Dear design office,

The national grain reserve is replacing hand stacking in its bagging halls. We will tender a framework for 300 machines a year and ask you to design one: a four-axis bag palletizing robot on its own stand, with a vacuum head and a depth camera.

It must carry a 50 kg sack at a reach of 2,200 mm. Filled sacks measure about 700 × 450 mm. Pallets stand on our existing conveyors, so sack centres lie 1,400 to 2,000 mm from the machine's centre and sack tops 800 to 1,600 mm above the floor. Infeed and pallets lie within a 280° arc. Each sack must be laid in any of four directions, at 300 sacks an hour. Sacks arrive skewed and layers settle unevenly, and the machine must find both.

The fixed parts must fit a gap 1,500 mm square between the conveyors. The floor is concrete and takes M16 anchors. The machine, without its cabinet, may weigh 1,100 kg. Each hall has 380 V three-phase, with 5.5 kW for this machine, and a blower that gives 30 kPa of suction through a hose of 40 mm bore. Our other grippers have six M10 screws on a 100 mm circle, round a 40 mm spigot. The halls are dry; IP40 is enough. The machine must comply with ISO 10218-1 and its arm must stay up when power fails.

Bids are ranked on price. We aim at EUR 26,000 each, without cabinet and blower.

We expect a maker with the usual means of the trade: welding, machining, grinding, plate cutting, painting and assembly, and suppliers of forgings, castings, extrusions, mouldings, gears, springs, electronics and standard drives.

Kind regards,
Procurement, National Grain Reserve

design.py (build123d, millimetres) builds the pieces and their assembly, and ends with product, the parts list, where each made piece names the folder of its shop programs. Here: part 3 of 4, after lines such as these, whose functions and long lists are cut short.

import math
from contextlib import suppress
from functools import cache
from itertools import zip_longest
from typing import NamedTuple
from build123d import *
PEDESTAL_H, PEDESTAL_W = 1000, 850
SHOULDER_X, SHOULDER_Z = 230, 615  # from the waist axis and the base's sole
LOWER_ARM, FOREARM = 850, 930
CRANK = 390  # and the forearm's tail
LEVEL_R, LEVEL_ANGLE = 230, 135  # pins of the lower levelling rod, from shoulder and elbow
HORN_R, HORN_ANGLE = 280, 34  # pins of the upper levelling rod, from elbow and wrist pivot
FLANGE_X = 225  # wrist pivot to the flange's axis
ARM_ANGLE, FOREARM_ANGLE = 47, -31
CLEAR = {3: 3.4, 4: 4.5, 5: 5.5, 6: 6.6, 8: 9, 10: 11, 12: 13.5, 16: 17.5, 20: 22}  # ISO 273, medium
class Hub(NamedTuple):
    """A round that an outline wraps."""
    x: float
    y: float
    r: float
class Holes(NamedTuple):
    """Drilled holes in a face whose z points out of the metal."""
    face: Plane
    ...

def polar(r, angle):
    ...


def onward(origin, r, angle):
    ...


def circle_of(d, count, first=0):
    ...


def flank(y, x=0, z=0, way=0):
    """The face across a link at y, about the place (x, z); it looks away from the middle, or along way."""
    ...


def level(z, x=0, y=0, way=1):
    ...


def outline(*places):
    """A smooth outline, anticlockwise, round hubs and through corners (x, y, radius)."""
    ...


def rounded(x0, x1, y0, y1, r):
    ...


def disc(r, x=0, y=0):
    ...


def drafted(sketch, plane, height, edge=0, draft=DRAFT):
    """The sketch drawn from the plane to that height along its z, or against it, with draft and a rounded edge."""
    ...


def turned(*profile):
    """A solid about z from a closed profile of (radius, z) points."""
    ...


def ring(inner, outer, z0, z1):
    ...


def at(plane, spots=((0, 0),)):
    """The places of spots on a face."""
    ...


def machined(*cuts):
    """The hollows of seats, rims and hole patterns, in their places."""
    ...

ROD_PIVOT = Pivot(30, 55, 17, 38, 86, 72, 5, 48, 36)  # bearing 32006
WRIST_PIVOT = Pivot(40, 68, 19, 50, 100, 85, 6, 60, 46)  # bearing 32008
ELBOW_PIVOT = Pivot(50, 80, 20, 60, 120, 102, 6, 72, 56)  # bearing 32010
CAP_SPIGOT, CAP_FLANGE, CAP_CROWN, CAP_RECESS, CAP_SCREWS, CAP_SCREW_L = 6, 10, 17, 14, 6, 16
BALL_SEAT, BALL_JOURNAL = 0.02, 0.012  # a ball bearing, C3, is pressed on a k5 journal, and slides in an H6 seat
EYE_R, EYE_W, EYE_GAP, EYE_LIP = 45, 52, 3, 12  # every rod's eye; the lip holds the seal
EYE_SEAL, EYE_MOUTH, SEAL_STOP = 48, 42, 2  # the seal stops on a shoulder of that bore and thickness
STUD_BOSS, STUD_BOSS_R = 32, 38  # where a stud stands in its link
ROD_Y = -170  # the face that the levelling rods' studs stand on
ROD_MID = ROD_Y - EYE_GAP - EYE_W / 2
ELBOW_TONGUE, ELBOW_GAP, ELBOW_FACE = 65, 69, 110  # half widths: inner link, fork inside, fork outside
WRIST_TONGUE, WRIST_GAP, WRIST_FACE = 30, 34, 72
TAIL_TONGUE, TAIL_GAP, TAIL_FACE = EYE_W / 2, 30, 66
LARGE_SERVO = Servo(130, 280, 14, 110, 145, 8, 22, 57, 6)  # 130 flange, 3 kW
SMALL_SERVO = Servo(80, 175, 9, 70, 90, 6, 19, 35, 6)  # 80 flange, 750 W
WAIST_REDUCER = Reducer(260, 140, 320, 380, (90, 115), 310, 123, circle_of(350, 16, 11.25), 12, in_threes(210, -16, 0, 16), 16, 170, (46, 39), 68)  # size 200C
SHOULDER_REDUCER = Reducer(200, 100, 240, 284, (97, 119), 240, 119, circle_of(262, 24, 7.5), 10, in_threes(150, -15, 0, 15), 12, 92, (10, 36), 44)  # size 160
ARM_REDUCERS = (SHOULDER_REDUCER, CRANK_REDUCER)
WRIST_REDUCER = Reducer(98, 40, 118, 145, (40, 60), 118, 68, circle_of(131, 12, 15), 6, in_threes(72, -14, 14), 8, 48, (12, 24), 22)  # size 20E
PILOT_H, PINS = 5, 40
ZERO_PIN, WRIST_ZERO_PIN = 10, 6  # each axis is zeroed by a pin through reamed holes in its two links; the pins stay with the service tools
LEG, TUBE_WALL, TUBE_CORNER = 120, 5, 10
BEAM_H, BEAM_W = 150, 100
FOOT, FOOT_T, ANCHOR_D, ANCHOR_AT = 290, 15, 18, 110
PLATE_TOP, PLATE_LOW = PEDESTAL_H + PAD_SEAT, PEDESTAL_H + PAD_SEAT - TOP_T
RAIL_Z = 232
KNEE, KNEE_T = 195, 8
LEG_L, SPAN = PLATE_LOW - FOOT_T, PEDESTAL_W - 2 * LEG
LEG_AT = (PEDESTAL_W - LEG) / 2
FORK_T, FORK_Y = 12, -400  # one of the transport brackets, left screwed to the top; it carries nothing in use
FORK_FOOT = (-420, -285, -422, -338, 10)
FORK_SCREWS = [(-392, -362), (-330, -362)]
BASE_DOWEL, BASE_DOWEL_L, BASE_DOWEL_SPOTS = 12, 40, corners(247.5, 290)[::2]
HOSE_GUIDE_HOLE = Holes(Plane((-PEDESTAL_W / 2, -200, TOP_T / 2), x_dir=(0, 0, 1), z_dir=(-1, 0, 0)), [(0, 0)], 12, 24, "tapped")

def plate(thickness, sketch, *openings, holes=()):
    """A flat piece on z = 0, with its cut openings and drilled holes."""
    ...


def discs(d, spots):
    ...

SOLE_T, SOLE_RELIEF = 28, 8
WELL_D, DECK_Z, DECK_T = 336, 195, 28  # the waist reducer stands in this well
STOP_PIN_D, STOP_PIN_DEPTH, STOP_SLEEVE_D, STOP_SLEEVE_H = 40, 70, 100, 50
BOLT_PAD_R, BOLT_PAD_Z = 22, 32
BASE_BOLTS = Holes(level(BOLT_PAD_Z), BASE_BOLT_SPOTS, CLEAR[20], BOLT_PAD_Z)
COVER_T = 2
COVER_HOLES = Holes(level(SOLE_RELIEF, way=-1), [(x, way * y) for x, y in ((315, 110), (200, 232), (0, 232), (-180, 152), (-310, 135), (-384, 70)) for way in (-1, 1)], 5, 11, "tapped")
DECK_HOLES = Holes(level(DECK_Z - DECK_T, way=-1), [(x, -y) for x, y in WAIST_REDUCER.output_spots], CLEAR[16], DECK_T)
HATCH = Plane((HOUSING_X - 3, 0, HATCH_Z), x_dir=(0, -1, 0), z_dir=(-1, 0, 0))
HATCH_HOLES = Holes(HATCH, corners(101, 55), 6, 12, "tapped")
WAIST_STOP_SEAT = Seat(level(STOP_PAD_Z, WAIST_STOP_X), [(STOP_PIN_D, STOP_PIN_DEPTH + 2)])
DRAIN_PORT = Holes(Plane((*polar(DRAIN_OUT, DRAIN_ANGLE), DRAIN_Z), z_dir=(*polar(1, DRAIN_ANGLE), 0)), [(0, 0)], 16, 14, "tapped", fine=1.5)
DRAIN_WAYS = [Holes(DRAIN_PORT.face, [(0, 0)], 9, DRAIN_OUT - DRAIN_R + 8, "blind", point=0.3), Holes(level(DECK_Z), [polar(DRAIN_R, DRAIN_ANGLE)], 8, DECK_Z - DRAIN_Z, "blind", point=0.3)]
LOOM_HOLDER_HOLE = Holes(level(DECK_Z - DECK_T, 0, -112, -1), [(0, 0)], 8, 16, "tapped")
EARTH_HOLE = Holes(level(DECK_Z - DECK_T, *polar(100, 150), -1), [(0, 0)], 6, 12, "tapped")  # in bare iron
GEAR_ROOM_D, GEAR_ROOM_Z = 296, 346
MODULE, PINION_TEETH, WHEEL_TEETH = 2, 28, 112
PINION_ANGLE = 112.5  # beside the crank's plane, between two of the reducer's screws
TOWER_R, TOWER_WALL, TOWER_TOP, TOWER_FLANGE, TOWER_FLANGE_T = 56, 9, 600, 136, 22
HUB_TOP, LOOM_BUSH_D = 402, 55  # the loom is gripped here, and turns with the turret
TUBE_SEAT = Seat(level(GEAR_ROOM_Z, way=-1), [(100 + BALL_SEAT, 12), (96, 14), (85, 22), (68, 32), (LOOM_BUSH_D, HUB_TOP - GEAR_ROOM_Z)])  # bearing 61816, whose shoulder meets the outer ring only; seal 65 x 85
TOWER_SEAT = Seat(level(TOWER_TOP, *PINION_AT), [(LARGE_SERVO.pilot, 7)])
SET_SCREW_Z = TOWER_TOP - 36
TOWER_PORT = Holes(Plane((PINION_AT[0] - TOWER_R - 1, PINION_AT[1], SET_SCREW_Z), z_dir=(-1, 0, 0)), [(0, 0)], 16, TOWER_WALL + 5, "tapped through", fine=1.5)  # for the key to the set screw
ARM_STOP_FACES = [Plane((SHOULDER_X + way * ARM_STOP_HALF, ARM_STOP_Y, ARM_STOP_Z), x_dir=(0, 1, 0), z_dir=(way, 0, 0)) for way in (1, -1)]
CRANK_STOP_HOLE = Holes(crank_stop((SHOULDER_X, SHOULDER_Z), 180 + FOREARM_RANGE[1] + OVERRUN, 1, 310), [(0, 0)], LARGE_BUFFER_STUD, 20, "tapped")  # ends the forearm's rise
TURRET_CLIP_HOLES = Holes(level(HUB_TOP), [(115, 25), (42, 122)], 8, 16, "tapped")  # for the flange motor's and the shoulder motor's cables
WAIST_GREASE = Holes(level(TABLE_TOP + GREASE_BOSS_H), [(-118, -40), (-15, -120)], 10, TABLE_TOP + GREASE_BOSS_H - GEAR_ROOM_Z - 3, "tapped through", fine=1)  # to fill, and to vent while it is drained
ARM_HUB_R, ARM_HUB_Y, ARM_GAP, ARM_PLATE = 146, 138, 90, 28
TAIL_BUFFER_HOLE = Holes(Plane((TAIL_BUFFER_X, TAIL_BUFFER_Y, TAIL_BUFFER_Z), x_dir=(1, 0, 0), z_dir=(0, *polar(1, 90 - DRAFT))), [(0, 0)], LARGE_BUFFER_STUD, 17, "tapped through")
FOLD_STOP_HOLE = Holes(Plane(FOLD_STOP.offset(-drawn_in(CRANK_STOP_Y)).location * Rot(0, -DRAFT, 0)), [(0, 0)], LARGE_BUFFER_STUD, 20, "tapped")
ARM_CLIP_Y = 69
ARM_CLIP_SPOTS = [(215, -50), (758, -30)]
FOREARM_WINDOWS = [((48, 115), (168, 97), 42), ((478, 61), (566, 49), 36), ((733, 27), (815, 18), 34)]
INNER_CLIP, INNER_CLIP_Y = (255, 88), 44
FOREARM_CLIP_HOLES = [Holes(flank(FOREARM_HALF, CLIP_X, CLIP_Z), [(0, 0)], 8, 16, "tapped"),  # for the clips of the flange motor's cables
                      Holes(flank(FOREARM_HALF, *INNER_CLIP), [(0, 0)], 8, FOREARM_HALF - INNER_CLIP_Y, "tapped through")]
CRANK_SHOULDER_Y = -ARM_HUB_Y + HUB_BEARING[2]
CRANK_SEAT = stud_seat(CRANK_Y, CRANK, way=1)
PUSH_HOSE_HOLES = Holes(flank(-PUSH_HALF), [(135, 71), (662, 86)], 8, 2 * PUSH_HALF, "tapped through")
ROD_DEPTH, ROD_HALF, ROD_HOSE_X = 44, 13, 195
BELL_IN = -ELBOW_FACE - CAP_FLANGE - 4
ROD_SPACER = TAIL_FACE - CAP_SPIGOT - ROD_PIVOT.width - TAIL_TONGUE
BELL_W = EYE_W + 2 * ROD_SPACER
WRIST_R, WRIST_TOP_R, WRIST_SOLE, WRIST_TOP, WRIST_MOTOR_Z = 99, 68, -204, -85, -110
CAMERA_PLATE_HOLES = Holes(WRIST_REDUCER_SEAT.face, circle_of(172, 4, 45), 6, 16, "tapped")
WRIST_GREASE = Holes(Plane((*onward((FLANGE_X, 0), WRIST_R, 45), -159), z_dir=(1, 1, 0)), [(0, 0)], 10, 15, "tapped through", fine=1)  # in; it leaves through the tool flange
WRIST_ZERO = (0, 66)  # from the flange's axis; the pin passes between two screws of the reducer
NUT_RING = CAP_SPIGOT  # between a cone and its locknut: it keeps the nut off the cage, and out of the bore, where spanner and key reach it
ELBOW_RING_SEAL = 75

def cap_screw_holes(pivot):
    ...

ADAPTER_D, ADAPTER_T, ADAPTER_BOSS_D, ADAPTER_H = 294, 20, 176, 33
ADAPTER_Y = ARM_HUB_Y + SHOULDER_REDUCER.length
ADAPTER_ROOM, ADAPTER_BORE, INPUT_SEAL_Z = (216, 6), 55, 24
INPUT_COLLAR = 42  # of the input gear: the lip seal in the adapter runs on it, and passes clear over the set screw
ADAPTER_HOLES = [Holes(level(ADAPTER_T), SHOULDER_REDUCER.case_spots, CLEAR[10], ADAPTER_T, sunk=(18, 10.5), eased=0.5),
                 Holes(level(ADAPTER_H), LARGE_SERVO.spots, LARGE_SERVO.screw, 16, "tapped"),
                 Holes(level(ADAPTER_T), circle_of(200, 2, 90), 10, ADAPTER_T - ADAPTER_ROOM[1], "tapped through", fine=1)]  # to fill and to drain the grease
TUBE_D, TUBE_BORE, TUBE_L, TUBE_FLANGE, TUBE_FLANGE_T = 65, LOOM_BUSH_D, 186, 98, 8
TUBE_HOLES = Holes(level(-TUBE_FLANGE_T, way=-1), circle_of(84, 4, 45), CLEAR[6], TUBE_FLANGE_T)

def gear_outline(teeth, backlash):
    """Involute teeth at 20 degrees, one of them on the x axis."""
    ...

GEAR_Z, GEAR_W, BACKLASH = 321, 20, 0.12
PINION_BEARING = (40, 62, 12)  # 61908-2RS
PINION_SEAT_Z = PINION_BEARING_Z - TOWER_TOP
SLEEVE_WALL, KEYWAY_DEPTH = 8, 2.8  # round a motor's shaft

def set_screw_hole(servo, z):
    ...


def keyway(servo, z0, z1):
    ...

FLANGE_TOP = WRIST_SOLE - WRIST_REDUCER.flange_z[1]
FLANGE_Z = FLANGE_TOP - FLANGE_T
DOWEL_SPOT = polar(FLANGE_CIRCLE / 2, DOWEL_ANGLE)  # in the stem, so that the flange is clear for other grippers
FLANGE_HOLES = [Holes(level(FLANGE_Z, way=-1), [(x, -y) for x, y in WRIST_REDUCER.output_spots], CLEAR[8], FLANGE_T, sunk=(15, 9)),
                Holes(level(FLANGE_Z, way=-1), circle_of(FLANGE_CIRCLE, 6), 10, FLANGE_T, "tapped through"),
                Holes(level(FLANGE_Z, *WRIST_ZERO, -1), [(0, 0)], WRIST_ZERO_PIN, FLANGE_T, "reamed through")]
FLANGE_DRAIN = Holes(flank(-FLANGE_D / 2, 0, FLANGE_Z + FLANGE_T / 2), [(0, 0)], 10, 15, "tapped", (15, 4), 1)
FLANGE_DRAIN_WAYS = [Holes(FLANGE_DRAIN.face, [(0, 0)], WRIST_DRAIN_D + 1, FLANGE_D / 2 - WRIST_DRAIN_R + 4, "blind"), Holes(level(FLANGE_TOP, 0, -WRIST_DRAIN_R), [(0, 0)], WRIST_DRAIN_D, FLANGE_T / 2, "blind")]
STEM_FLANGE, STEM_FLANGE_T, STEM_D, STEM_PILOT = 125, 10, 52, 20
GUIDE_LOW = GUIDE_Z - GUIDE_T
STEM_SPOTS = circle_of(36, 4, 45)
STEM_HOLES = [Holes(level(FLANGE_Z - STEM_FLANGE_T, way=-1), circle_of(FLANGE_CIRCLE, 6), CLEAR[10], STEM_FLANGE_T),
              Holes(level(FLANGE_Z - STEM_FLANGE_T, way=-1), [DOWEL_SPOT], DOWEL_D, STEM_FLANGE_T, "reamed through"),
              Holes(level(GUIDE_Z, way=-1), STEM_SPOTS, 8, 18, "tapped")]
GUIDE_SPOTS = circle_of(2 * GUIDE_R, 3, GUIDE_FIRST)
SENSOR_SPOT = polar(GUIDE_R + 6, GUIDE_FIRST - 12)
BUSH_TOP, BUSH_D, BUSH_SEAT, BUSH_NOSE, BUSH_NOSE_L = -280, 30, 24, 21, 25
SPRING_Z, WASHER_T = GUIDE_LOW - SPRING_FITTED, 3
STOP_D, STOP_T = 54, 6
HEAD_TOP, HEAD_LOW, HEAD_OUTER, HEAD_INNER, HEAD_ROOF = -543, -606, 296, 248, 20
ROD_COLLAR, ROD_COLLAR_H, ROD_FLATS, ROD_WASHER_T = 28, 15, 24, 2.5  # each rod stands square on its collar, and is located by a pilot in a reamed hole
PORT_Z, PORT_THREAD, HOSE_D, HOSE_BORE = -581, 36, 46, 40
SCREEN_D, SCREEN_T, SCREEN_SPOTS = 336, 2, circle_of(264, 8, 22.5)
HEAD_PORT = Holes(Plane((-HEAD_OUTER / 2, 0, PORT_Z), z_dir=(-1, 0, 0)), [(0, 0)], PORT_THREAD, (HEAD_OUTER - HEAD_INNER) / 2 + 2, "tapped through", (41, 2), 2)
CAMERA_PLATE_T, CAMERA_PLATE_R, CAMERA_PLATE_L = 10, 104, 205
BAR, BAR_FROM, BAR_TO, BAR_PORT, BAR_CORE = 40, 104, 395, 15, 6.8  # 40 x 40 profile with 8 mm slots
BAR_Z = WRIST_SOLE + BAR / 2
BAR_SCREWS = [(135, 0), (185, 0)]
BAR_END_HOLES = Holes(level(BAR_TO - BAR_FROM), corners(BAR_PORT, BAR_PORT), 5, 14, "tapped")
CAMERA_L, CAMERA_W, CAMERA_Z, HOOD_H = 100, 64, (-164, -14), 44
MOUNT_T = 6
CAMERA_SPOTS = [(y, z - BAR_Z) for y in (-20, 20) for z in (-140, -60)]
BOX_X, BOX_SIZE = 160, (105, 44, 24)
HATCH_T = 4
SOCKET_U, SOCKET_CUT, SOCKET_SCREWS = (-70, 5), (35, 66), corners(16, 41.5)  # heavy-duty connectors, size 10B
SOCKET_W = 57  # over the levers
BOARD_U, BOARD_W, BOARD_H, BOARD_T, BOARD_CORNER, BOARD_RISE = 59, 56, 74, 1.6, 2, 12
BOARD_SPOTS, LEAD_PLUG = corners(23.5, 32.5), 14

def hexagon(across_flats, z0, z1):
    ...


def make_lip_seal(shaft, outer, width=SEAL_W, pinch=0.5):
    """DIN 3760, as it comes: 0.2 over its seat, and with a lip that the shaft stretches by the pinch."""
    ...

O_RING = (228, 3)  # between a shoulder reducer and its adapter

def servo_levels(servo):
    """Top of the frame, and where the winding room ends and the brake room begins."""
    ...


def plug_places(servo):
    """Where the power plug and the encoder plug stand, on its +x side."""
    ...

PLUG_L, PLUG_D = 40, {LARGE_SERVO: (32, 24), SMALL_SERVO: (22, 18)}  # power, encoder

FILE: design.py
def make_plug(d):
    """A keyed round plug, screwed onto its socket."""
    with BuildPart() as plug:
        Box(d, d, 4, align=(Align.CENTER, Align.CENTER, Align.MIN))
        add(turned((0, 4), (0.4 * d, 4), (0.4 * d, 10), (d / 2, 10), (d / 2, 22), (0.42 * d, 22), (0.42 * d, 32), (0.32 * d, PLUG_L), (0, PLUG_L)))
    return plug.part


# ---------------------------------------------------------------- bought: cycloidal reducers, inside; their spur gears and discs have no teeth, and turn with the carrier
THROW, CASE_PLAY = 1.2, 0.06  # a case's rounds are h7
OUTPUT_THREAD_L = {8: 16, 16: 30}
BOLT_SEAT = 105  # of the screws that pass through a shoulder reducer
DISC_Z = ((0.32, 0.5), (0.51, 0.69))  # shares of its length, as are the next
MAIN_BEARING_Z = ((0.16, 0.3), (0.71, 0.85))
SEAL_Z = (0.07, 0.15)


def spur_z(unit):
    """The spur stage lies toward the motor in the hollow reducer, and behind the output face in the others."""
    return (108, 123) if unit is WAIST_REDUCER else (0.04 * unit.length, 0.15 * unit.length)


def crank_spots(unit):
    return circle_of(unit.crank_circle, 3, 30)


def post_outline(unit, grown=0):
    """One of the three posts that join the carrier's two plates through the discs."""
    r = unit.output / 2
    return outline(*[Hub(*polar(0.77 * r, 90 + a), 0.11 * r + grown) for a in (-16, 0, 16)])


def make_reducer_case(unit):
    r, length, (z0, z1) = unit.output / 2, unit.length, unit.flange_z
    body, flange, spigot = ((d - CASE_PLAY) / 2 for d in (unit.body, unit.flange, unit.spigot))
    with BuildPart() as case:
        add(turned((1.08 * r, 0.06 * length), (body - 1, 0.06 * length), (body, 0.06 * length + 1), (body, z0), (flange, z0), (flange, z1), (spigot, z1),
                   (spigot, length), (1.08 * r, length), (1.08 * r, 0.71 * length), (r, 0.71 * length), (r, 0.3 * length), (1.08 * r, 0.3 * length)))
        with BuildSketch(Plane.XY.offset(0.31 * length)):
            with PolarLocations(r, PINS):
                Circle(0.03 * r)
        extrude(amount=0.39 * length)
        add(machined(Holes(level(z1), unit.case_spots, CLEAR[unit.case_screw], z1 - z0)), mode=Mode.SUBTRACT)
        if unit is WRIST_REDUCER:
            add(machined(Holes(level(z1), [WRIST_ZERO], CLEAR[WRIST_ZERO_PIN], z1 - z0)), mode=Mode.SUBTRACT)
        if unit in ARM_REDUCERS:
            add(ring(O_RING[0] - 1, O_RING[0] + 2 * O_RING[1] + 1.4, length - 0.8 * O_RING[1], length), mode=Mode.SUBTRACT)
    return case.part


def make_carrier(unit):
    r, length = unit.output / 2, unit.length
    top = spur_z(unit)[0] - 1 if unit is WAIST_REDUCER else length - 2
    with BuildPart() as carrier:
        add(turned((0, -PILOT_H), (unit.pilot / 2 - 1, -PILOT_H), (unit.pilot / 2 - 0.01, 1 - PILOT_H), (unit.pilot / 2 - 0.01, 0), (r, 0), (r, 0.16 * length), (0.9 * r - 0.02, 0.16 * length),
                   (0.9 * r - 0.02, 0.3 * length), (0, 0.3 * length)))
        with BuildSketch(Plane.XY.offset(0.3 * length)):
            with PolarLocations(0, 3):
                add(post_outline(unit))
        extrude(amount=0.41 * length, dir=(0, 0, 1))
        add(turned((0, 0.71 * length), (0.9 * r - 0.02, 0.71 * length), (0.9 * r - 0.02, 0.85 * length), (0.98 * r, 0.85 * length), (0.98 * r, top), (0, top)))
        with Locations(*crank_spots(unit)):
            add(ring(0, 0.2 * r, spur_z(unit)[0] if unit is not WAIST_REDUCER else 0.16 * length, length if unit is WAIST_REDUCER else 0.85 * length), mode=Mode.SUBTRACT)
            if unit is not WAIST_REDUCER:
                add(ring(0, unit.crank_circle - unit.sun + 1, spur_z(unit)[0] - 0.5, spur_z(unit)[1] + 0.5), mode=Mode.SUBTRACT)
        add(ring(0, unit.bore, -PILOT_H if unit is WAIST_REDUCER else spur_z(unit)[0] - 1, length), mode=Mode.SUBTRACT)
        if unit in ARM_REDUCERS:
            add(machined(Holes(level(top), unit.output_spots, CLEAR[12], top, sunk=(19, top - BOLT_SEAT))), mode=Mode.SUBTRACT)
        else:
            add(machined(Holes(level(0, way=-1), [(x, -y) for x, y in unit.output_spots], unit.output_screw, OUTPUT_THREAD_L[unit.output_screw], "blind")), mode=Mode.SUBTRACT)
            drain = (DRAIN_WAYS if unit is WAIST_REDUCER else FLANGE_DRAIN_WAYS)[1]
            with Locations([(place.position.X, place.position.Y) for place in at(drain.face, drain.spots)]):
                add(ring(0, drain.d, 0, 0.3 * length if unit is WAIST_REDUCER else spur_z(unit)[0]), mode=Mode.SUBTRACT)
        if unit is WAIST_REDUCER:
            add([ring(0, WHEEL_BEARING[0] + 0.05, WHEEL_FOOT, length), *machined(Holes(level(-PILOT_H, way=-1), TUBE_HOLES.spots, 6, 15, "blind"))], mode=Mode.SUBTRACT)
    return carrier.part


def make_cycloid_disc(unit):
    """About its own middle, which runs off the reducer's axis by the throw."""
    r = unit.output / 2
    with BuildPart() as piece:
        with BuildSketch():
            Circle(0.97 * r - THROW - 0.2)
            Circle(unit.bore / 2 + 2, mode=Mode.SUBTRACT)
            with Locations(*crank_spots(unit)):
                Circle(0.15 * r, mode=Mode.SUBTRACT)
            with PolarLocations(0, 3):
                add(post_outline(unit, THROW + 0.2), mode=Mode.SUBTRACT)
        extrude(amount=(DISC_Z[0][1] - DISC_Z[0][0]) * unit.length)
    return piece.part


def make_crankshaft(unit):
    """With its spur gear, and two opposed eccentrics in their needle rollers."""
    r, length, (z0, z1) = unit.output / 2, unit.length, spur_z(unit)
    with BuildPart() as shaft:
        add(ring(0, 0.2 * r, min(z0, 0.16 * length), max(z1, 0.85 * length)))
        add(ring(0, unit.crank_circle - unit.sun - 0.3, z0, z1))
        for way, (a, b) in zip((1, -1), DISC_Z):
            with Locations((way * THROW, 0)):
                add(ring(0, 0.3 * r, a * length, b * length))
    return shaft.part


def make_main_bearing(unit):
    """An angular-contact ball bearing."""
    r, width = unit.output / 2, (MAIN_BEARING_Z[0][1] - MAIN_BEARING_Z[0][0]) * unit.length
    with BuildPart() as bearing:
        add([ring(1.8 * r, 1.9 * r, 0, width), ring(2.06 * r, 2.16 * r, 0, width)])
        with Locations((0, 0, width / 2)):
            Torus(0.99 * r, 0.06 * r)
    return bearing.part


def make_output_seal(unit):
    return make_lip_seal(unit.output, 1.08 * unit.output, (SEAL_Z[1] - SEAL_Z[0]) * unit.length, 0.005 * unit.output)


def make_input_gear(unit, servo, reach):
    """It comes with the reducer and sits on the motor's shaft; reach is from the motor's face to the output face."""
    r, sleeve, (z0, z1) = servo.shaft / 2, servo.shaft / 2 + SLEEVE_WALL, [z - reach for z in spur_z(unit)]
    with BuildPart() as gear:
        add(turned((0, z0), (unit.sun / 2, z0), (unit.sun / 2, z1), (unit.sun / 2 - 1, z1), (unit.sun / 2 - 1, -servo.shaft_l - 12), (sleeve, -servo.shaft_l - 4), (sleeve, -7), (r, -7), (r, -servo.shaft_l), (0, -servo.shaft_l)))
        if unit in ARM_REDUCERS:
            add(turned((r, -23), (sleeve, -23), (INPUT_COLLAR / 2, -18), (INPUT_COLLAR / 2, -7), (r, -7)))
        add([keyway(servo, -0.75 * servo.shaft_l, -7), *machined(set_screw_hole(servo, -servo.shaft_l / 2))], mode=Mode.SUBTRACT)
    return gear.part


WHEEL_BEARING, WHEEL_FOOT = (80, 100, 10), 88  # 61816; its lower journal runs in the carrier
WHEEL_BEARING_Z = GEAR_ROOM_Z + 2


def make_centre_gear():
    """The hollow reducer's input: a large wheel for the pinion, and a small one for the crankshafts."""
    journal, z0, seat = WHEEL_BEARING[0] / 2, GEAR_Z + 1 - DECK_Z, WHEEL_BEARING_Z - DECK_Z
    low = spur_z(WAIST_REDUCER)[0]
    with BuildPart() as gear:
        with BuildSketch(Plane.XY.offset(z0)):
            add(gear_outline(WHEEL_TEETH, BACKLASH))
        extrude(amount=GEAR_W - 2, dir=(0, 0, 1))
        add(turned((0, WHEEL_FOOT), (journal, WHEEL_FOOT), (journal, low), (WAIST_REDUCER.sun / 2, low), (WAIST_REDUCER.sun / 2, z0 + 1), (journal + 2, z0 + 1), (journal + 2, seat),
                   (journal + BALL_JOURNAL / 2, seat), (journal + BALL_JOURNAL / 2, seat + WHEEL_BEARING[2]), (0, seat + WHEEL_BEARING[2])))
        add(ring(0, TUBE_D + 5, 0, seat + 20), mode=Mode.SUBTRACT)
    return gear.part


# ---------------------------------------------------------------- bought: fittings, sensors and camera
STUD_L = 14
HOLDER_RISE = HOSE_D / 2 + 6
CLIP_D, MOTOR_CLIP_D, CLIP_RISE = 15, 18, 34
LOOM_HOLDER_RISE = 40
GUIDE_RING, GUIDE_RING_T, GUIDE_RING_RISE = 76, 18, 62  # bore, thickness of its round rim, and rise of its middle
CUFF_D, CUFF_L = 48, 38
POWER_D, SMALL_POWER_D, ENCODER_D, TOOL_CABLE_D, LEAD_D = 11, 8, 7, 7, 4
LOOM_R, LOOM_BUSH_L = 18, 16  # the eight cables lie on this circle in their two bushes
LOOM = {0: SMALL_POWER_D, 45: POWER_D, 90: ENCODER_D, 135: POWER_D, 180: ENCODER_D, 225: POWER_D, 270: ENCODER_D, 315: ENCODER_D}  # by their angle in the waist's tube
LUG_T, LUG_L, LUG_BARREL = 0.8, 22, 6
SENSOR_L, SENSOR_GAP = 85, 1.5


def make_buffer(d, height, stud):
    return turned((0, -STUD_L), (stud / 2, -STUD_L), (stud / 2, 0), (d / 2, 0), (d / 2, height - 4), (d / 2 - 4, height), (0, height))


def make_grease_plug():
    """DIN 908, M10 x 1."""
    with BuildPart() as plug:
        add(turned((0, -8), (5, -8), (5, 0), (7, 0), (7, 3), (0, 3)))
        add(hexagon(5, -2, 3), mode=Mode.SUBTRACT)
    return plug.part


def make_stop_sleeve():
    """As it comes; the pin stretches it."""
    r = STOP_SLEEVE_D / 2
    return turned((STOP_PIN_D / 2 - 0.5, 0), (r - 3, 0), (r, 3), (r, STOP_SLEEVE_H - 3), (r - 3, STOP_SLEEVE_H), (STOP_PIN_D / 2 - 0.5, STOP_SLEEVE_H))


def make_port_plug():
    """DIN 906, M16 x 1.5; its taper is left out"""
    with BuildPart() as plug:
        add(ring(0, TOWER_PORT.d, -10, 0))
        add(hexagon(8, -5, 0), mode=Mode.SUBTRACT)
    return plug.part


def make_loom_bush():
    """Slit to each hole; one grips the cables at each end of the length that takes the waist's twist."""
    return plate(LOOM_BUSH_L, disc(LOOM_BUSH_D / 2 + 0.5), *[disc(d / 2, *polar(LOOM_R, angle)) for angle, d in LOOM.items()])


def make_earth_lug():
    """Its barrel lies along x."""
    with BuildPart() as lug:
        add(plate(LUG_T, outline(Hub(0, 0, 6), (LUG_L - 6, -2, 0), (LUG_L - 6, 2, 0)), disc(3.2)))
        with BuildSketch(Plane.YZ.offset(LUG_L)):
            with Locations((0, LUG_BARREL / 2 + 0.2)):
                Circle(LUG_BARREL / 2)
        extrude(amount=-10)
    return lug.part


def make_hose_cuff():
    """The soft end of the hose, as it comes; the spigot stretches it."""
    return ring(HOSE_BORE - 1, CUFF_D, 0, CUFF_L)


def make_hose_clamp():
    """A worm-drive band, drawn tight."""
    with BuildPart() as clamp:
        add(ring(CUFF_D - 0.6, CUFF_D + 1, 0, 9))
        with Locations((0, CUFF_D / 2, 4.5)):
            Box(20, 8, 9, align=(Align.CENTER, Align.MIN, Align.CENTER))
    return clamp.part


def make_holder(d, rise):
    """A strap round the hose or the cables, which run along x, on a foot with a stud."""
    with BuildPart() as holder:
        with BuildSketch(Plane.YZ):
            with Locations((0, rise)):
                Circle(d / 2 + 3.5)
                Circle(d / 2 + 0.5, mode=Mode.SUBTRACT)
        extrude(amount=9, both=True)
        add(turned((0, -STUD_L), (4, -STUD_L), (4, 0), (8, 0), (8, rise - d / 2 - 1), (0, rise - d / 2 - 1)))
    return holder.part

def make_hose_guide():
    """A smooth ring, through which hose and tool cable slide along x, on a foot with a stud."""
    with BuildPart() as guide:
        with Locations(Plane((0, 0, GUIDE_RING_RISE), z_dir=(1, 0, 0))):
            Torus((GUIDE_RING + GUIDE_RING_T) / 2, GUIDE_RING_T / 2)
        foot = GUIDE_RING_RISE - (GUIDE_RING + GUIDE_RING_T) / 2
        add(turned((0, -20), (6, -20), (6, 0), (12, 0), (12, 4), (7, 6), (7, foot), (0, foot)))
    return guide.part


def make_socket():
    """A bulkhead housing with its insert and locking levers."""
    w, h = SOCKET_CUT
    with BuildPart() as socket:
        add(plate(4, rounded(-21.5, 21.5, -46.5, 46.5, 4), *discs(CLEAR[4], SOCKET_SCREWS)))
        add(drafted(rounded(-21, 21, -36, 36, 4), level(4), 25, 0, 0))
        add(drafted(rounded(-17, 17, -32, 32, 2), level(29), -12, 0, 0), mode=Mode.SUBTRACT)
        add(drafted(rounded(0.5 - w / 2, w / 2 - 0.5, 0.5 - h / 2, h / 2 - 0.5, 3), level(0), -18, 0, 0))
        with Locations((0, 0, 20)):
            with GridLocations(SOCKET_W / 2 + 20, 44, 2, 2):
                Box(SOCKET_W / 2 - 20, 10, 18)
    return socket.part


def make_standoff():
    return ring(3, 4.2, 0, BOARD_RISE)


def make_contact_sensor():
    """z from its sensing face."""
    with BuildPart() as sensor:
        add(turned((0, -SENSOR_L), (3.5, -SENSOR_L), (3.5, 8 - SENSOR_L), (6, 8 - SENSOR_L), (6, 0), (0, 0)))
        add(hexagon(17, GUIDE_LOW - BUSH_TOP + SENSOR_GAP - 4, GUIDE_LOW - BUSH_TOP + SENSOR_GAP))  # its lock nut
    return sensor.part


def make_release_valve():
    with BuildPart() as valve:
        add(turned((7, -12), (10, -12), (10, 0), (14, 0), (14, 10), (31, 10), (31, 44), (26, 60), (14, 68), (0, 68), (0, 8), (7, 8)))
        add(hexagon(30, 0, 10))
        add(ring(0, 14, -12, 8), mode=Mode.SUBTRACT)
    return valve.part


def make_camera():
    """x from its back; it looks down through its hood."""
    low, top = CAMERA_Z
    with BuildPart() as camera:
        with Locations((0, 0, low)):
            Box(CAMERA_L, CAMERA_W, top - low, align=(Align.MIN, Align.CENTER, Align.MIN))
        fillet(camera.edges(), 3)
        add(machined(Holes(Plane((0, 0, BAR_Z), x_dir=(0, -1, 0), z_dir=(-1, 0, 0)), CAMERA_SPOTS, 5, 10, "blind")), mode=Mode.SUBTRACT)
    return camera.part


def make_camera_hood():
    low = CAMERA_Z[0]
    with BuildPart() as hood:
        add(drafted(rounded(8, CAMERA_L + 3, 2 - CAMERA_W / 2, CAMERA_W / 2 - 2, 4), level(low), -HOOD_H, 2, 0))
        with Locations((26, 0), (56, 0), (86, 0)):  # two lenses, and the projector between them
            add(turned((0, low - HOOD_H), (12, low - HOOD_H), (9, low - HOOD_H + 5), (0, low - HOOD_H + 5)), mode=Mode.SUBTRACT)
    return hood.part


BOX_SPOTS = [(-40, 0), (40, 0)]


def make_junction_box():
    length, width, height = BOX_SIZE
    with BuildPart() as box:
        add(drafted(rounded(-length / 2, length / 2, -width / 2, width / 2, 4), Plane.XY, height, 2, 0))
        add(machined(Holes(level(height), BOX_SPOTS, CLEAR[6], height, sunk=(11, height - 8))), mode=Mode.SUBTRACT)
    return box.part


def make_slot_nut():
    """For an 8 mm slot; z from the profile's face."""
    with BuildPart() as nut:
        with BuildSketch(Plane.YZ):
            Polygon((3.9, -1), (-3.9, -1), (-3.9, -4), (-9, -4), (-9, -7), (-5, -11), (5, -11), (9, -7), (9, -4), (3.9, -4), align=None)
        extrude(amount=10, both=True)
        add(ring(0, 6, -11, 0), mode=Mode.SUBTRACT)
    return nut.part


# ---------------------------------------------------------------- where the links stand
def link(origin, angle=0, y=0):
    return Pos(origin[0], y, origin[1]) * Rot(0, -angle, 0)


SHOULDER = (SHOULDER_X, PEDESTAL_H + SHOULDER_Z)
ELBOW = onward(SHOULDER, LOWER_ARM, ARM_ANGLE)
WRIST = onward(ELBOW, FOREARM, FOREARM_ANGLE)
CRANK_PIN, TAIL_PIN = (onward(p, -CRANK, FOREARM_ANGLE) for p in (SHOULDER, ELBOW))
LOWER_PINS = [onward(p, LEVEL_R, LEVEL_ANGLE) for p in (SHOULDER, ELBOW)]
UPPER_PINS = [onward(p, HORN_R, HORN_ANGLE) for p in (ELBOW, WRIST)]
ON_BASE, ON_TOP = Pos(0, 0, PEDESTAL_H), Pos(0, 0, PLATE_LOW)
ON_HOSE_GUIDE = ON_TOP * HOSE_GUIDE_HOLE.face.location
ON_ARM, ON_FOREARM, ON_CRANK = link(SHOULDER, ARM_ANGLE), link(ELBOW, FOREARM_ANGLE), link(SHOULDER, FOREARM_ANGLE + 180)
ON_PUSH_ROD, ON_LOWER_ROD, ON_UPPER_ROD = link(CRANK_PIN, ARM_ANGLE), link(LOWER_PINS[0], ARM_ANGLE, ROD_MID), link(UPPER_PINS[0], FOREARM_ANGLE, ROD_MID)
ON_BELL, ON_WRIST = link(ELBOW), link(WRIST)
ON_TOOL = ON_WRIST * Pos(FLANGE_X, 0, 0)
ON_HATCH = ON_BASE * HATCH.location
FLIP = Rot(180, 0, 0)
UP, DOWN, NEAR, FAR = (0, 0, 1), (0, 0, -1), (0, -1, 0), (0, 1, 0)

# ---------------------------------------------------------------- every copy, its body and its step of assembly
PLACES, BODIES, JOINS = {}, {"base": []}, []


def up(z):
    return Pos(0, 0, z)


def point(frame, *xyz):
    return [round(v, 3) for v in (frame * Pos(*xyz)).position]


def way_of(frame, *xyz):
    """A direction of a frame, its z if none is given."""
    return [round(v, 5) for v in ((frame * Pos(*(xyz or UP))).position - frame.position).normalized()]


def fit(piece, body, *places):
    """Notes copies of a piece, and gives their names."""
    known = PLACES.setdefault(piece, [])
    names = [f"{piece}-{len(known) + k + 1}" for k in range(len(places))]
    known.extend(places)
    BODIES.setdefault(body, []).extend(names)
    return names


def join(names, others, how):
    JOINS.extend([name, other, how] for name in names for other in others)
    return names


def put(names, way=None, travel=0):
    return {"put": names, "from": way, "travel": travel} if way else {"put": names}


def aside(group, steps, way, travel):
    """Steps that build a group on the bench, and the step that puts it in."""
    return [{"group": group, "steps": steps}, put([f"@{group}"], way, travel)]


def screws(d, length, body, face, spots):
    places = [face * Pos(*spot) for spot in spots]
    return put(fit(f"Screw M{d}x{length}", body, *places), way_of(face), length + 5)


def capped(name, pivot, body, face, travel=40):
    shim = fit(f"{name.split()[0]} shim", body, face * up(-CAP_SPIGOT))
    return [put(shim, way_of(face), travel), put(fit(name, body, face), way_of(face), travel), screws(pivot.screw, CAP_SCREW_L, body, face * up(CAP_FLANGE - pivot.screw - 0.5), cap_screw_holes(pivot).spots)]


def tapered(kind, place, outer, housing, inner, way):
    cup = join(fit(f"{kind} bearing cup", outer, place), housing, "press")
    return put(cup + fit(f"{kind} bearing cone", inner, place), way, 130)


def locked(kind, pivot, body, face):
    """Ring and locknut, from a cone's small end."""
    return [put(fit(f"{kind} nut ring", body, face), way_of(face), 40), put(fit(f"Locknut M{pivot.bore}", body, face * up(NUT_RING)), way_of(face), 40)]


def fork_pivot(kind, pivot, sizes, frame, fork, fork_copy, inner, shaft_name, near_end=None):
    """A shaft clamped in the inner link, with a seal and a bearing in each leg of the fork; its far end is held, and capped last."""
    tongue, gap, face = sizes
    near, far = (frame * flank(0, way=way).location for way in (-1, 1))
    shaft = fit(shaft_name, inner, near)
    steps = [put(shaft, FAR, 420), put(fit(f"{kind} spacer", inner, near * up(tongue)), NEAR, 170)]
    for side in (far, near):
        seal = join(fit(f"Seal {pivot.collar}x{pivot.outer}", fork, side * up(gap + 2)), fork_copy, "press")
        steps += [put(seal, way_of(side), 170), tapered(kind, side * up(face - CAP_SPIGOT - pivot.width), fork, fork_copy, inner, way_of(side))]
        if side is far:
            join(steps[-1]["put"][1:], shaft, "press")
    steps += near_end or [*locked(kind, pivot, inner, near * up(face - CAP_SPIGOT)), *capped(f"{kind} cap", pivot, fork, near * up(face))]
    return [*steps, *capped(f"{kind} cap", pivot, fork, far * up(face))]


def stud(host, face):
    return [put(fit("Stud", host, face), way_of(face), 130), put(fit("Locknut M30", host, face * up(-STUD_BOSS) * FLIP), way_of(face * FLIP), 14)]


def eye_bearings(host, rod, rod_copy, face, spacers=0):
    """Seal and two bearings, from the face where the eye begins."""
    way, second = way_of(face), EYE_LIP + ROD_PIVOT.width + spacers * ROD_SPACER
    steps = [put(join(fit(f"Seal {ROD_PIVOT.collar}x{EYE_SEAL}", rod, face * up(SEAL_STOP)), rod_copy, "press"), way, 130),
             tapered("Rod", face * up(EYE_LIP + ROD_PIVOT.width) * FLIP, rod, rod_copy, host, way)]
    steps += [put(fit("Rod spacer", host, face * up(second - (spacers - k) * ROD_SPACER)), way, 100) for k in range(spacers)]
    return [*steps, tapered("Rod", face * up(second), rod, rod_copy, host, way)]


def eye_closed(host, rod, face, width=EYE_W):
    """Locknut and cap, at the eye's other end."""
    return [*locked("Rod", ROD_PIVOT, host, face * up(width - CAP_SPIGOT)), *capped("Rod cap", ROD_PIVOT, rod, face * up(width))]


def eye_pivot(host, rod, rod_copy, face):
    return [*eye_bearings(host, rod, rod_copy, face), *eye_closed(host, rod, face)]


def servo_parts(size, servo, body, rotor_body, face, turn):
    """All of one motor; turn is where its plugs look."""
    case = face * Rot(0, 0, turn)
    names = [name for part in ("frame", "stator", "brake", "encoder", "cover") for name in fit(f"{size} servo {part}", body, case)]
    names += fit(f"{size} servo bearing", body, case * up(4), case * up(servo_levels(servo)[1]))
    names += [name for plug, place in zip(("power", "encoder"), plug_places(servo)) for name in fit(f"{size} servo {plug} plug", body, case * place)]
    return names + fit(f"{size} servo rotor", rotor_body, face)


def set_screw(servo, body, face, z):
    place = face * set_screw_hole(servo, z).face.location
    return put(fit("Set screw", body, place), way_of(place), 12)


def geared_servo(joint, size, servo, kind, body, face, turn):
    """The input gear is set on the motor's shaft, and both go into the reducer."""
    rotor = f"{joint} rotor"
    bench = [put(servo_parts(size, servo, body, rotor, face, turn)), put(fit(f"{kind} reducer input gear", rotor, face), way_of(face * FLIP), 70), set_screw(servo, rotor, face, -servo.shaft_l / 2)]
    return [*aside(f"{joint} motor", bench, way_of(face), 180), screws(servo.screw, SERVO_SCREW_L[servo.screw], body, face * up(servo.flange), servo.spots)]


def reducer_parts(kind, unit, case_body, case, output_body, output):
    length = unit.length
    names = fit(f"{kind} reducer case", case_body, case) + fit(f"{kind} reducer seal", case_body, case * up(SEAL_Z[0] * length))
    names += fit(f"{kind} reducer bearing", case_body, *[case * up(z * length) for z, _ in MAIN_BEARING_Z])
    names += fit(f"{kind} reducer carrier", output_body, output) + fit(f"{kind} reducer crankshaft", output_body, *[output * Pos(*spot) for spot in crank_spots(unit)])
    return names + fit(f"{kind} reducer disc", output_body, *[output * Pos(way * THROW, 0, z * length) for way, (z, _) in zip((1, -1), DISC_Z)])


def ball_bearing(name, place, outer, inner, shaft):
    return fit(f"{name} outer ring", outer, place) + join(fit(f"{name} inner ring", inner, place), shaft, "press")


def screwed_in(name, body, place, travel=20):
    return put(fit(name, body, place), way_of(place), travel)


def led_in(names, frame, *moves):
    """By straight moves in a link's frame, from its place outward."""
    return {"put": names, "path": [[round(Vector(move).length * v, 2) for v in way_of(frame, *move)] for move in moves]}


def grease_plugs(body, frame, *patterns):
    return [screwed_in("Grease plug", body, frame * place * up(-holes.sunk[1] if holes.sunk else 0)) for holes in patterns for place in at(holes.face, holes.spots)]


def waist_stop():
    place = ON_BASE * WAIST_STOP_SEAT.face.location
    pin = join(fit("Stop pin", "base", place), ["Base-1"], "press")
    return aside("stop pin", [put(pin), put(join(fit("Stop sleeve", "base", place), pin, "press"), DOWN, 130)], UP, 80)


SERVO_SCREW_L = {8: 25, 6: 20}


def pedestal_steps():
    sides = [Rot(0, 0, 90 * k) for k in range(4)]  # each has the leg at its -y, +x corner, and the -y face
    feet = fit("Foot", "base", *[side * Pos(LEG_AT, -LEG_AT, 0) for side in sides])
    legs = fit("Leg", "base", *[side * Pos(LEG_AT, -LEG_AT, FOOT_T) for side in sides])
    along = Plane.YZ.offset(-SPAN / 2).location
    steps = [put(feet), put(legs, UP, 50)]
    for k, side in enumerate(sides):
        out, ends = way_of(side, *NEAR), [legs[k], legs[k - 1]]
        join([legs[k]], [feet[k]], "weld")
        rail = join(fit("Rail", "base", side * Pos(0, -LEG_AT, RAIL_Z) * along), ends, "weld")
        beam = join(fit("Beam", "base", side * Pos(0, (BEAM_W - PEDESTAL_W) / 2, PLATE_LOW - BEAM_H / 2) * along), ends, "weld")
        steps.append(put(rail + beam, out, 150))
        inset, knees, toes = TUBE_CORNER + 2 - PEDESTAL_W / 2, [], []
        for way, leg, foot in zip((1, -1), ends, (feet[k], feet[k - 1])):
            corner = Plane((way * SPAN / 2, inset + KNEE_T * (way > 0), PLATE_LOW - BEAM_H), x_dir=(-way, 0, 0), z_dir=(0, -way, 0))
            knees += join(fit("Knee", "base", side * corner.location), [leg, *beam], "weld")
            toes += join(fit("Toe", "base", side * Plane((way * LEG_AT + KNEE_T / 2, -PEDESTAL_W / 2, FOOT_T), x_dir=NEAR, z_dir=(-1, 0, 0)).location), [leg, foot], "weld")
        steps.append(put(knees + toes, out, 120))
    top = join(fit("Top plate", "base", ON_TOP), legs + [f"Beam-{k + 1}" for k in range(4)], "weld")
    foot = fit("Fork foot", "base", up(PLATE_TOP))
    bracket = join(fit("Fork bracket", "base", up(PLATE_TOP) * flank(FORK_Y + FORK_T / 2).location), foot, "weld")
    dowels = join(fit("Base dowel", "base", *[ON_BASE * Pos(*spot, -BASE_DOWEL_L / 2) for spot in BASE_DOWEL_SPOTS]), top, "press")
    return [*steps, put(top, UP, 50), put(dowels, UP, 30), screwed_in("Hose guide", "base", ON_HOSE_GUIDE, 25),
            *aside("fork bracket", [put(foot), put(bracket, UP, 30)], UP, 50), screws(12, 30, "base", up(PLATE_TOP + FORK_FOOT[4]), FORK_SCREWS)]


WAIST_MOTOR = ON_BASE * TOWER_SEAT.face.location
ON_EARTH = ON_BASE * EARTH_HOLE.face.location * Rot(0, 0, 180)
ON_BOARD = ON_HATCH * Pos(BOARD_U, 0, HATCH_T - BOARD_RISE) * FLIP
ON_LOOM_HOLDER = ON_BASE * LOOM_HOLDER_HOLE.face.location
TURRET_CLIPS = [ON_BASE * place * Rot(0, 0, turn) for place, turn in zip(at(TURRET_CLIP_HOLES.face, TURRET_CLIP_HOLES.spots), (0, 90))]
ARM_CLIPS = [ON_ARM * flank(ARM_CLIP_Y, *spot, way=-1).location * Rot(0, 0, turn) for spot, turn in zip(ARM_CLIP_SPOTS, (0, -25))]
FOREARM_CLIPS = [ON_FOREARM * flank(INNER_CLIP_Y, *INNER_CLIP, way=-1).location * Rot(0, 0, -28), ON_FOREARM * FOREARM_CLIP_HOLES[0].face.location]
LOOM_END = (LOOM_HOLDER_HOLE.face.origin.Y, DECK_Z - DECK_T - LOOM_HOLDER_RISE)
LOOM_LOOP = [(0, 0, 190), (0, 0, 70), (-180, 20, 40), (-40, 390, 20), (300, 210, 0), (240, *LOOM_END), (LOOM_BUSH_L / 2, *LOOM_END)]  # its middle has no bend under 90 in radius


def loom_planes(count=22):
    """Across the loom, as it hangs untwisted from the waist's tube and lies in a free loop in the base; with the tube's length, 950 take the waist's turn, at 170 degrees a metre."""
    way, across, planes = Bezier(*LOOM_LOOP), Vector(1, 0, 0), []
    for k in range(count + 1):
        back = -(way % (k / count))
        across = (across - back * back.dot(across)).normalized()
        planes.append(ON_BASE * Plane(way @ (k / count), x_dir=across, z_dir=back).location)
    return planes


LOOM_PLANES = loom_planes()


def waist_steps():
    """Turret, reducer and base go together upside down, and are then set on the pedestal."""
    turret, drive = fit("Turret", "turret", ON_BASE), ON_BASE * up(DECK_Z)
    pinion = fit("Waist pinion", "waist rotor", WAIST_MOTOR)
    pinion_bearing = ball_bearing("Pinion bearing", WAIST_MOTOR * up(PINION_SEAT_Z - PINION_BEARING[2]), "turret", "waist rotor", pinion)
    in_mesh = PINION_ANGLE + (0.5 + (PINION_ANGLE + 180) * PINION_TEETH / 360 % 1) * 360 / WHEEL_TEETH
    wheel = fit("Waist reducer centre gear", "centre gear", drive * Rot(0, 0, in_mesh))
    wheel_bearing = ball_bearing("Wheel bearing", ON_BASE * up(WHEEL_BEARING_Z), "turret", "centre gear", wheel)
    tube, cover = drive * up(-PILOT_H), ON_BASE * up(SOLE_RELIEF - COVER_T)
    bench = [put(turret), put(join(fit("Seal 65x85", "turret", ON_BASE * up(GEAR_ROOM_Z + TUBE_SEAT.steps[2][1]) * FLIP), turret, "press"), DOWN, 110),
             *aside("pinion", [put(pinion), put(pinion_bearing, UP, 240)], DOWN, 340),
             *aside("waist reducer", [put(reducer_parts("Waist", WAIST_REDUCER, "turret", drive, "base", drive) + wheel), put(wheel_bearing, UP, 20)], DOWN, 110),
             screws(12, 45, "turret", drive * up(WAIST_REDUCER.flange_z[0]) * FLIP, WAIST_REDUCER.case_spots),
             put(fit("Cable tube", "base", tube), DOWN, 210), screws(6, 20, "base", tube * TUBE_HOLES.face.location, TUBE_HOLES.spots),
             put(fit("Base", "base", ON_BASE), DOWN, 120), screws(16, 50, "base", ON_BASE * DECK_HOLES.face.location, DECK_HOLES.spots),
             put(join(fit("Loom bush", "turret", ON_BASE * up(HUB_TOP - 2 - LOOM_BUSH_L)), turret, "press"), UP, 30), screwed_in("Loom holder", "base", ON_LOOM_HOLDER),
             put(join(fit("Loom bush", "base", LOOM_PLANES[-1] * up(-LOOM_BUSH_L)), ["Loom holder-1"], "press"), (-1, 0, 0), 30),
             put(fit("Earth lug", "base", ON_EARTH), DOWN, 20), screws(6, 10, "base", ON_EARTH * up(LUG_T), EARTH_HOLE.spots),
             put(fit("Bottom cover", "base", cover), DOWN, 20), put(fit("Cover screw", "base", *[cover * FLIP * Pos(*spot) for spot in COVER_HOLES.spots]), DOWN, 15),
             *grease_plugs("turret", ON_BASE, WAIST_GREASE), screwed_in("Port plug", "base", ON_BASE * DRAIN_PORT.face.offset(-2).location), *waist_stop(),
             *[screwed_in("Large buffer", "turret", ON_BASE * face.location) for face in (*ARM_STOP_FACES, CRANK_STOP_HOLE.face)],
             screwed_in("Cable clip", "turret", TURRET_CLIPS[0]), screwed_in("Motor cable clip", "turret", TURRET_CLIPS[1])]
    pads = at(BASE_BOLTS.face, BASE_BOLTS.spots)
    hatch, inward = fit("Connector plate", "base", ON_HATCH), way_of(ON_BOARD)
    panel = [put(hatch), put(join(fit("Standoff", "base", *[ON_HATCH * Pos(BOARD_U + u, v, HATCH_T) * FLIP for u, v in BOARD_SPOTS]), hatch, "press"), way_of(ON_HATCH), 20),
             put(fit("Battery board", "base", ON_BOARD), inward, 20), screws(3, 8, "base", ON_BOARD * up(BOARD_T), BOARD_SPOTS)]
    for name, u in zip(("Power socket", "Encoder socket"), SOCKET_U):
        panel += [screwed_in(name, "base", ON_HATCH * Pos(u, 0, HATCH_T), 30), screws(4, 8, "base", ON_HATCH * Pos(u, 0, HATCH_T + 4), SOCKET_SCREWS)]
    return [*aside("waist", bench, UP, 300), put(fit("Washer M20", "base", *[ON_BASE * pad for pad in pads]), UP, 20),
            screws(20, 65, "base", ON_BASE * up(BOLT_PAD_Z + WASHER_T), BASE_BOLTS.spots),
            *aside("connector plate", panel, way_of(ON_HATCH), 60), screws(6, 14, "base", ON_HATCH * up(HATCH_T), HATCH_HOLES.spots)]


def shoulder_motor(way):
    return ON_BASE * flank(way * (ADAPTER_Y + ADAPTER_H), SHOULDER_X, SHOULDER_Z).location


def shoulder_steps():
    arm, crank = fit("Lower arm", "lower arm", ON_ARM), fit("Crank", "crank", ON_CRANK)
    bearing = ball_bearing("Hub bearing", ON_ARM * flank(CRANK_SHOULDER_Y).location, "lower arm", "crank", crank)
    low_clip, high_clip = fit("Cable clip", "lower arm", *ARM_CLIPS)
    bench = [put(arm), led_in([low_clip], ON_ARM, (0, -53, 0), (-420, 0, 0)), led_in([high_clip], ON_ARM, (0, -53, 0), (220, 0, 0)), led_in(crank, ON_CRANK, (0, 56, 0), (300, 0, 0)),
             put(bearing, NEAR, 40), screwed_in("Large buffer", "lower arm", ON_ARM * TAIL_BUFFER_HOLE.face.location),
             screwed_in("Large buffer", "lower arm", ON_ARM * FOLD_STOP_HOLE.face.location)]
    steps = aside("lower arm", bench, way_of(ON_ARM, 1, 0, 0), 500)
    for way, kind, body, frame in ((1, "Shoulder", "lower arm", ON_ARM), (-1, "Crank", "crank", ON_CRANK)):
        case, output = ON_BASE * flank(way * ARM_HUB_Y, SHOULDER_X, SHOULDER_Z).location, frame * flank(way * ARM_HUB_Y).location
        adapter, out = case * up(SHOULDER_REDUCER.length), way_of(case)
        cover, seal = fit("Motor adapter", "turret", adapter), fit(f"Seal {INPUT_COLLAR}x{ADAPTER_BORE}", "turret", adapter * up(INPUT_SEAL_Z) * FLIP)
        steps += [put(reducer_parts(kind, SHOULDER_REDUCER, "turret", case, body, output), out, 130),
                  screws(12, 130, body, output * up(BOLT_SEAT), SHOULDER_REDUCER.output_spots),
                  put(fit("O-ring", "turret", adapter * up(-0.3 * O_RING[1])), out, 20), put(cover, out, 40), put(join(seal, cover, "press"), out, 30),
                  screws(10, 50, "turret", adapter * up(ADAPTER_T - ADAPTER_HOLES[0].sunk[1]), SHOULDER_REDUCER.case_spots),
                  *grease_plugs("turret", adapter, ADAPTER_HOLES[2]),
                  *geared_servo(kind.lower(), "Large", LARGE_SERVO, kind, "turret", shoulder_motor(way), 180)]
    return steps


def elbow_steps():
    """The bell crank gets its seal and bearings under the press, with its hub's back on the anvil; it then slides onto the shaft, off a mandrel that keeps the spacers in line."""
    near, bell, hub = ON_ARM * flank(0, LOWER_ARM, way=-1).location, fit("Bell crank", "bell crank", ON_BELL), ON_BELL * flank(BELL_IN).location
    seal = join(fit(f"Seal {ELBOW_PIVOT.collar}x{ELBOW_RING_SEAL}", "lower arm", near * up(ELBOW_FACE + CAP_FLANGE) * FLIP), ["Elbow ring-1"], "press")
    near_end = [put(fit("Elbow sleeve", "forearm", near * up(ELBOW_FACE - CAP_SPIGOT)), NEAR, 130), *capped("Elbow ring", ELBOW_PIVOT, "lower arm", near * up(ELBOW_FACE), 130),
                put(seal, NEAR, 130), *aside("bell crank", [put(bell), *eye_bearings("forearm", "bell crank", bell, hub, spacers=2)], NEAR, 130), *eye_closed("forearm", "bell crank", hub, BELL_W)]
    window = [b - a for a, b in zip(INNER_CLIP, FOREARM_WINDOWS[0][1])]
    bench = [put(fit("Forearm", "forearm", ON_FOREARM)), led_in(fit("Cable clip", "forearm", FOREARM_CLIPS[0]), ON_FOREARM, (0, -20, 0), (window[0], 0, window[1]), (0, -130, 0)),
             screwed_in("Cable clip", "forearm", FOREARM_CLIPS[1])]
    return [*aside("forearm", bench, way_of(ON_ARM, 1, 0, 0), 300),
            *fork_pivot("Elbow", ELBOW_PIVOT, (ELBOW_TONGUE, ELBOW_GAP, ELBOW_FACE), ON_ARM * Pos(LOWER_ARM, 0, 0), "lower arm", ["Lower arm-1"], "forearm", "Elbow shaft", near_end)]


def push_rod_steps():
    rod, port = fit("Push rod", "push rod", ON_PUSH_ROD), ON_BASE * TOWER_PORT.face.offset(-1).location
    return [put(rod, way_of(ON_CRANK, 1, 0, 0), 200), *fork_pivot("Rod", ROD_PIVOT, (TAIL_TONGUE, TAIL_GAP, TAIL_FACE), ON_FOREARM * Pos(-CRANK, 0, 0), "forearm", ["Forearm-1"], "push rod", "Tail shaft"),
            *stud("crank", ON_CRANK * CRANK_SEAT.face.location), *eye_pivot("crank", "push rod", rod, ON_PUSH_ROD * flank(-EYE_W / 2, way=1).location),
            put(servo_parts("Large", LARGE_SERVO, "turret", "waist rotor", WAIST_MOTOR, 180), UP, 70),
            screws(8, 25, "turret", WAIST_MOTOR * up(LARGE_SERVO.flange), LARGE_SERVO.spots), set_screw(LARGE_SERVO, "waist rotor", WAIST_MOTOR, SET_SCREW_Z - TOWER_TOP),
            screwed_in("Port plug", "turret", port)]


WRIST_MOTOR = ON_TOOL * up(WRIST_MOTOR_Z)


def wrist_steps():
    drive, under = ON_TOOL * up(FLANGE_TOP), ON_TOOL * up(FLANGE_Z) * FLIP
    bench = [put(fit("Wrist", "wrist", ON_WRIST)), put(reducer_parts("Wrist", WRIST_REDUCER, "wrist", drive, "flange", drive), DOWN, 30),
             screws(6, 35, "wrist", drive * up(WRIST_REDUCER.flange_z[0]) * FLIP, WRIST_REDUCER.case_spots),
             put(fit("Tool flange", "flange", ON_TOOL), DOWN, 20), screws(8, 25, "flange", under * up(-FLANGE_HOLES[0].sunk[1]), FLANGE_HOLES[0].spots),
             *geared_servo("flange", "Small", SMALL_SERVO, "Wrist", "wrist", WRIST_MOTOR, 0), *grease_plugs("wrist", ON_WRIST, WRIST_GREASE), *grease_plugs("flange", ON_TOOL, FLANGE_DRAIN)]
    steps = [*aside("wrist", bench, way_of(ON_FOREARM, 1, 0, 0), 150),
             *fork_pivot("Wrist", WRIST_PIVOT, (WRIST_TONGUE, WRIST_GAP, WRIST_FACE), ON_FOREARM * Pos(FOREARM, 0, 0), "forearm", ["Forearm-1"], "wrist", "Wrist shaft")]
    for name, frame, length, hosts, pins in (("Lower rod", ON_LOWER_ROD, LOWER_ARM, ("turret", "bell crank"), LOWER_PINS), ("Upper rod", ON_UPPER_ROD, FOREARM, ("bell crank", "wrist"), UPPER_PINS)):
        steps += [step for host, pin in zip(hosts, pins) for step in stud(host, flank(ROD_Y, *pin).location)]
        rod = fit(name, name.lower(), frame)
        steps += [put(rod, NEAR, 80), *[step for host, x in zip(hosts, (0, length)) for step in eye_pivot(host, name.lower(), rod, frame * flank(EYE_W / 2, x, way=-1).location)]]
    return steps


ON_BAR = ON_TOOL * Plane((BAR_FROM, 0, BAR_Z), x_dir=FAR, z_dir=(1, 0, 0)).location
ON_BOX = ON_TOOL * Pos(BOX_X, 0, WRIST_SOLE + BAR)
ON_CAMERA = ON_TOOL * Pos(BAR_TO + MOUNT_T, 0, 0)
ON_SPIGOT = ON_TOOL * HEAD_PORT.face.location * up(-HEAD_PORT.sunk[1])
ON_SENSOR = ON_TOOL * Pos(*SENSOR_SPOT, BUSH_TOP - SENSOR_GAP)
HOSE_HOLDERS = [("push rod", ON_PUSH_ROD * place * Rot(0, 0, turn)) for place, turn in zip(at(PUSH_HOSE_HOLES.face, PUSH_HOSE_HOLES.spots), (4, 8))]
HOSE_HOLDERS += [("upper rod", ON_UPPER_ROD * flank(-ROD_HALF, x).location * Rot(0, 0, turn)) for x, turn in ((ROD_HOSE_X, 0), (FOREARM - ROD_HOSE_X, -20))]


def camera_steps():
    under, end = ON_TOOL * up(WRIST_SOLE - CAMERA_PLATE_T), ON_BAR * up(BAR_TO - BAR_FROM)
    nuts = fit("Slot nut", "wrist", *[ON_TOOL * Pos(*spot, WRIST_SOLE) * FLIP for spot in BAR_SCREWS], *[ON_BOX * Pos(*spot) for spot in BOX_SPOTS])
    bench = [put(fit("Camera bar", "wrist", ON_BAR)), put(nuts, (-1, 0, 0), 130), put(fit("Camera plate", "wrist", under), DOWN, 20), screws(6, 20, "wrist", under * FLIP, BAR_SCREWS),
             put(fit("Junction box", "wrist", ON_BOX), UP, 20), screws(6, 18, "wrist", ON_BOX * up(8), BOX_SPOTS),
             put(fit("Camera mount", "wrist", end), (1, 0, 0), 20), screws(5, 16, "wrist", end * up(MOUNT_T), BAR_END_HOLES.spots),
             put(fit("Camera", "wrist", ON_CAMERA) + fit("Camera hood", "wrist", ON_CAMERA), (1, 0, 0), 20), screws(5, 12, "wrist", end * Rot(0, 180, 0), CAMERA_SPOTS)]
    return [*aside("camera", bench, DOWN, 220), screws(6, 20, "wrist", under * FLIP, CAMERA_PLATE_HOLES.spots)]

def head_steps():
    under, rods = ON_TOOL * up(FLANGE_Z - STEM_FLANGE_T) * FLIP, [ON_TOOL * Pos(*spot) for spot in GUIDE_SPOTS]
    stem = fit("Tool stem", "flange", ON_TOOL)
    dowel = join(fit("Dowel", "flange", under * Pos(*DOWEL_SPOT, -STEM_FLANGE_T - 8)), stem, "press")
    guide = fit("Guide plate", "flange", ON_TOOL * up(GUIDE_LOW))
    plate_steps = [put(guide), put(join(fit("Guide bush", "flange", *rods), guide, "press"), UP, 50), put(fit("Contact sensor", "flange", ON_SENSOR), DOWN, 90)]
    screen = fit("Screen", "head", ON_TOOL * up(HEAD_LOW - SCREEN_T))
    roof = [rod * up(HEAD_TOP - HEAD_ROOF) * FLIP for rod in rods]
    bench = [put(fit("Suction body", "head", ON_TOOL)), screwed_in("Hose spigot", "head", ON_SPIGOT, 30), screwed_in("Release valve", "head", ON_TOOL * up(HEAD_TOP)),
             put(fit("Guide rod", "head", *rods), UP, 45), put(fit("Washer M12", "head", *roof), DOWN, 45), put(fit("Nut M12", "head", *[place * up(ROD_WASHER_T) for place in roof]), DOWN, 45),
             put(screen, DOWN, 20), screws(5, 10, "head", ON_TOOL * up(HEAD_LOW - SCREEN_T) * FLIP, SCREEN_SPOTS),
             put(join(fit("Sealing lip", "head", ON_TOOL * up(HEAD_LOW - SCREEN_T)), screen, "glue"), DOWN, 20),
             put(fit("Washer M16", "head", *[rod * up(SPRING_Z - WASHER_T) for rod in rods]), UP, 170), put(fit("Head spring", "head", *[rod * up(SPRING_Z) for rod in rods]), UP, 170)]
    return [*aside("tool stem", [put(stem), put(dowel, UP, 20)], DOWN, 20), screws(10, 25, "flange", under, STEM_HOLES[0].spots),
            *aside("guide plate", plate_steps, DOWN, 70), screws(8, 30, "flange", ON_TOOL * up(GUIDE_LOW) * FLIP, STEM_SPOTS), *aside("head", bench, DOWN, 130),
            *[{"put": fit("Stop collar", "head", rod * up(BUSH_TOP)), "path": [[0, 0, 26], [*spot, 0]]} for rod, spot in zip(rods, GUIDE_SPOTS)],
            put(fit("Nut M12", "head", *[rod * up(BUSH_TOP + STOP_T) for rod in rods]), UP, 22),
            *[screwed_in("Hose holder", body, place) for body, place in HOSE_HOLDERS]]


def hose_steps():
    cuff, out = join(fit("Hose cuff", "head", ON_SPIGOT * up(2)), ["Hose spigot-1"], "press"), way_of(ON_SPIGOT)
    return [put(cuff, out, 45), put(join(fit("Hose clamp", "head", ON_SPIGOT * up(12)), cuff, "clamp"), out, 45)]


ORDER = [*pedestal_steps(), *waist_steps(), *shoulder_steps(), *elbow_steps(), *push_rod_steps(), *wrist_steps(), *camera_steps(), *head_steps(), *hose_steps()]
SCREWS = sorted(tuple(map(int, name[7:].split("x"))) for name in PLACES if name.startswith("Screw M"))
SEALS = sorted(tuple(map(int, name[5:].split("x"))) for name in PLACES if name.startswith("Seal "))


# ---------------------------------------------------------------- cables and hose
WIDEST_BEND = 12  # in diameters
FREE = None  # in place of a body, at a corner that hangs free between two links


def via(body, frame, *places):
    return [(body, Vector(point(frame, *place))) for place in places]
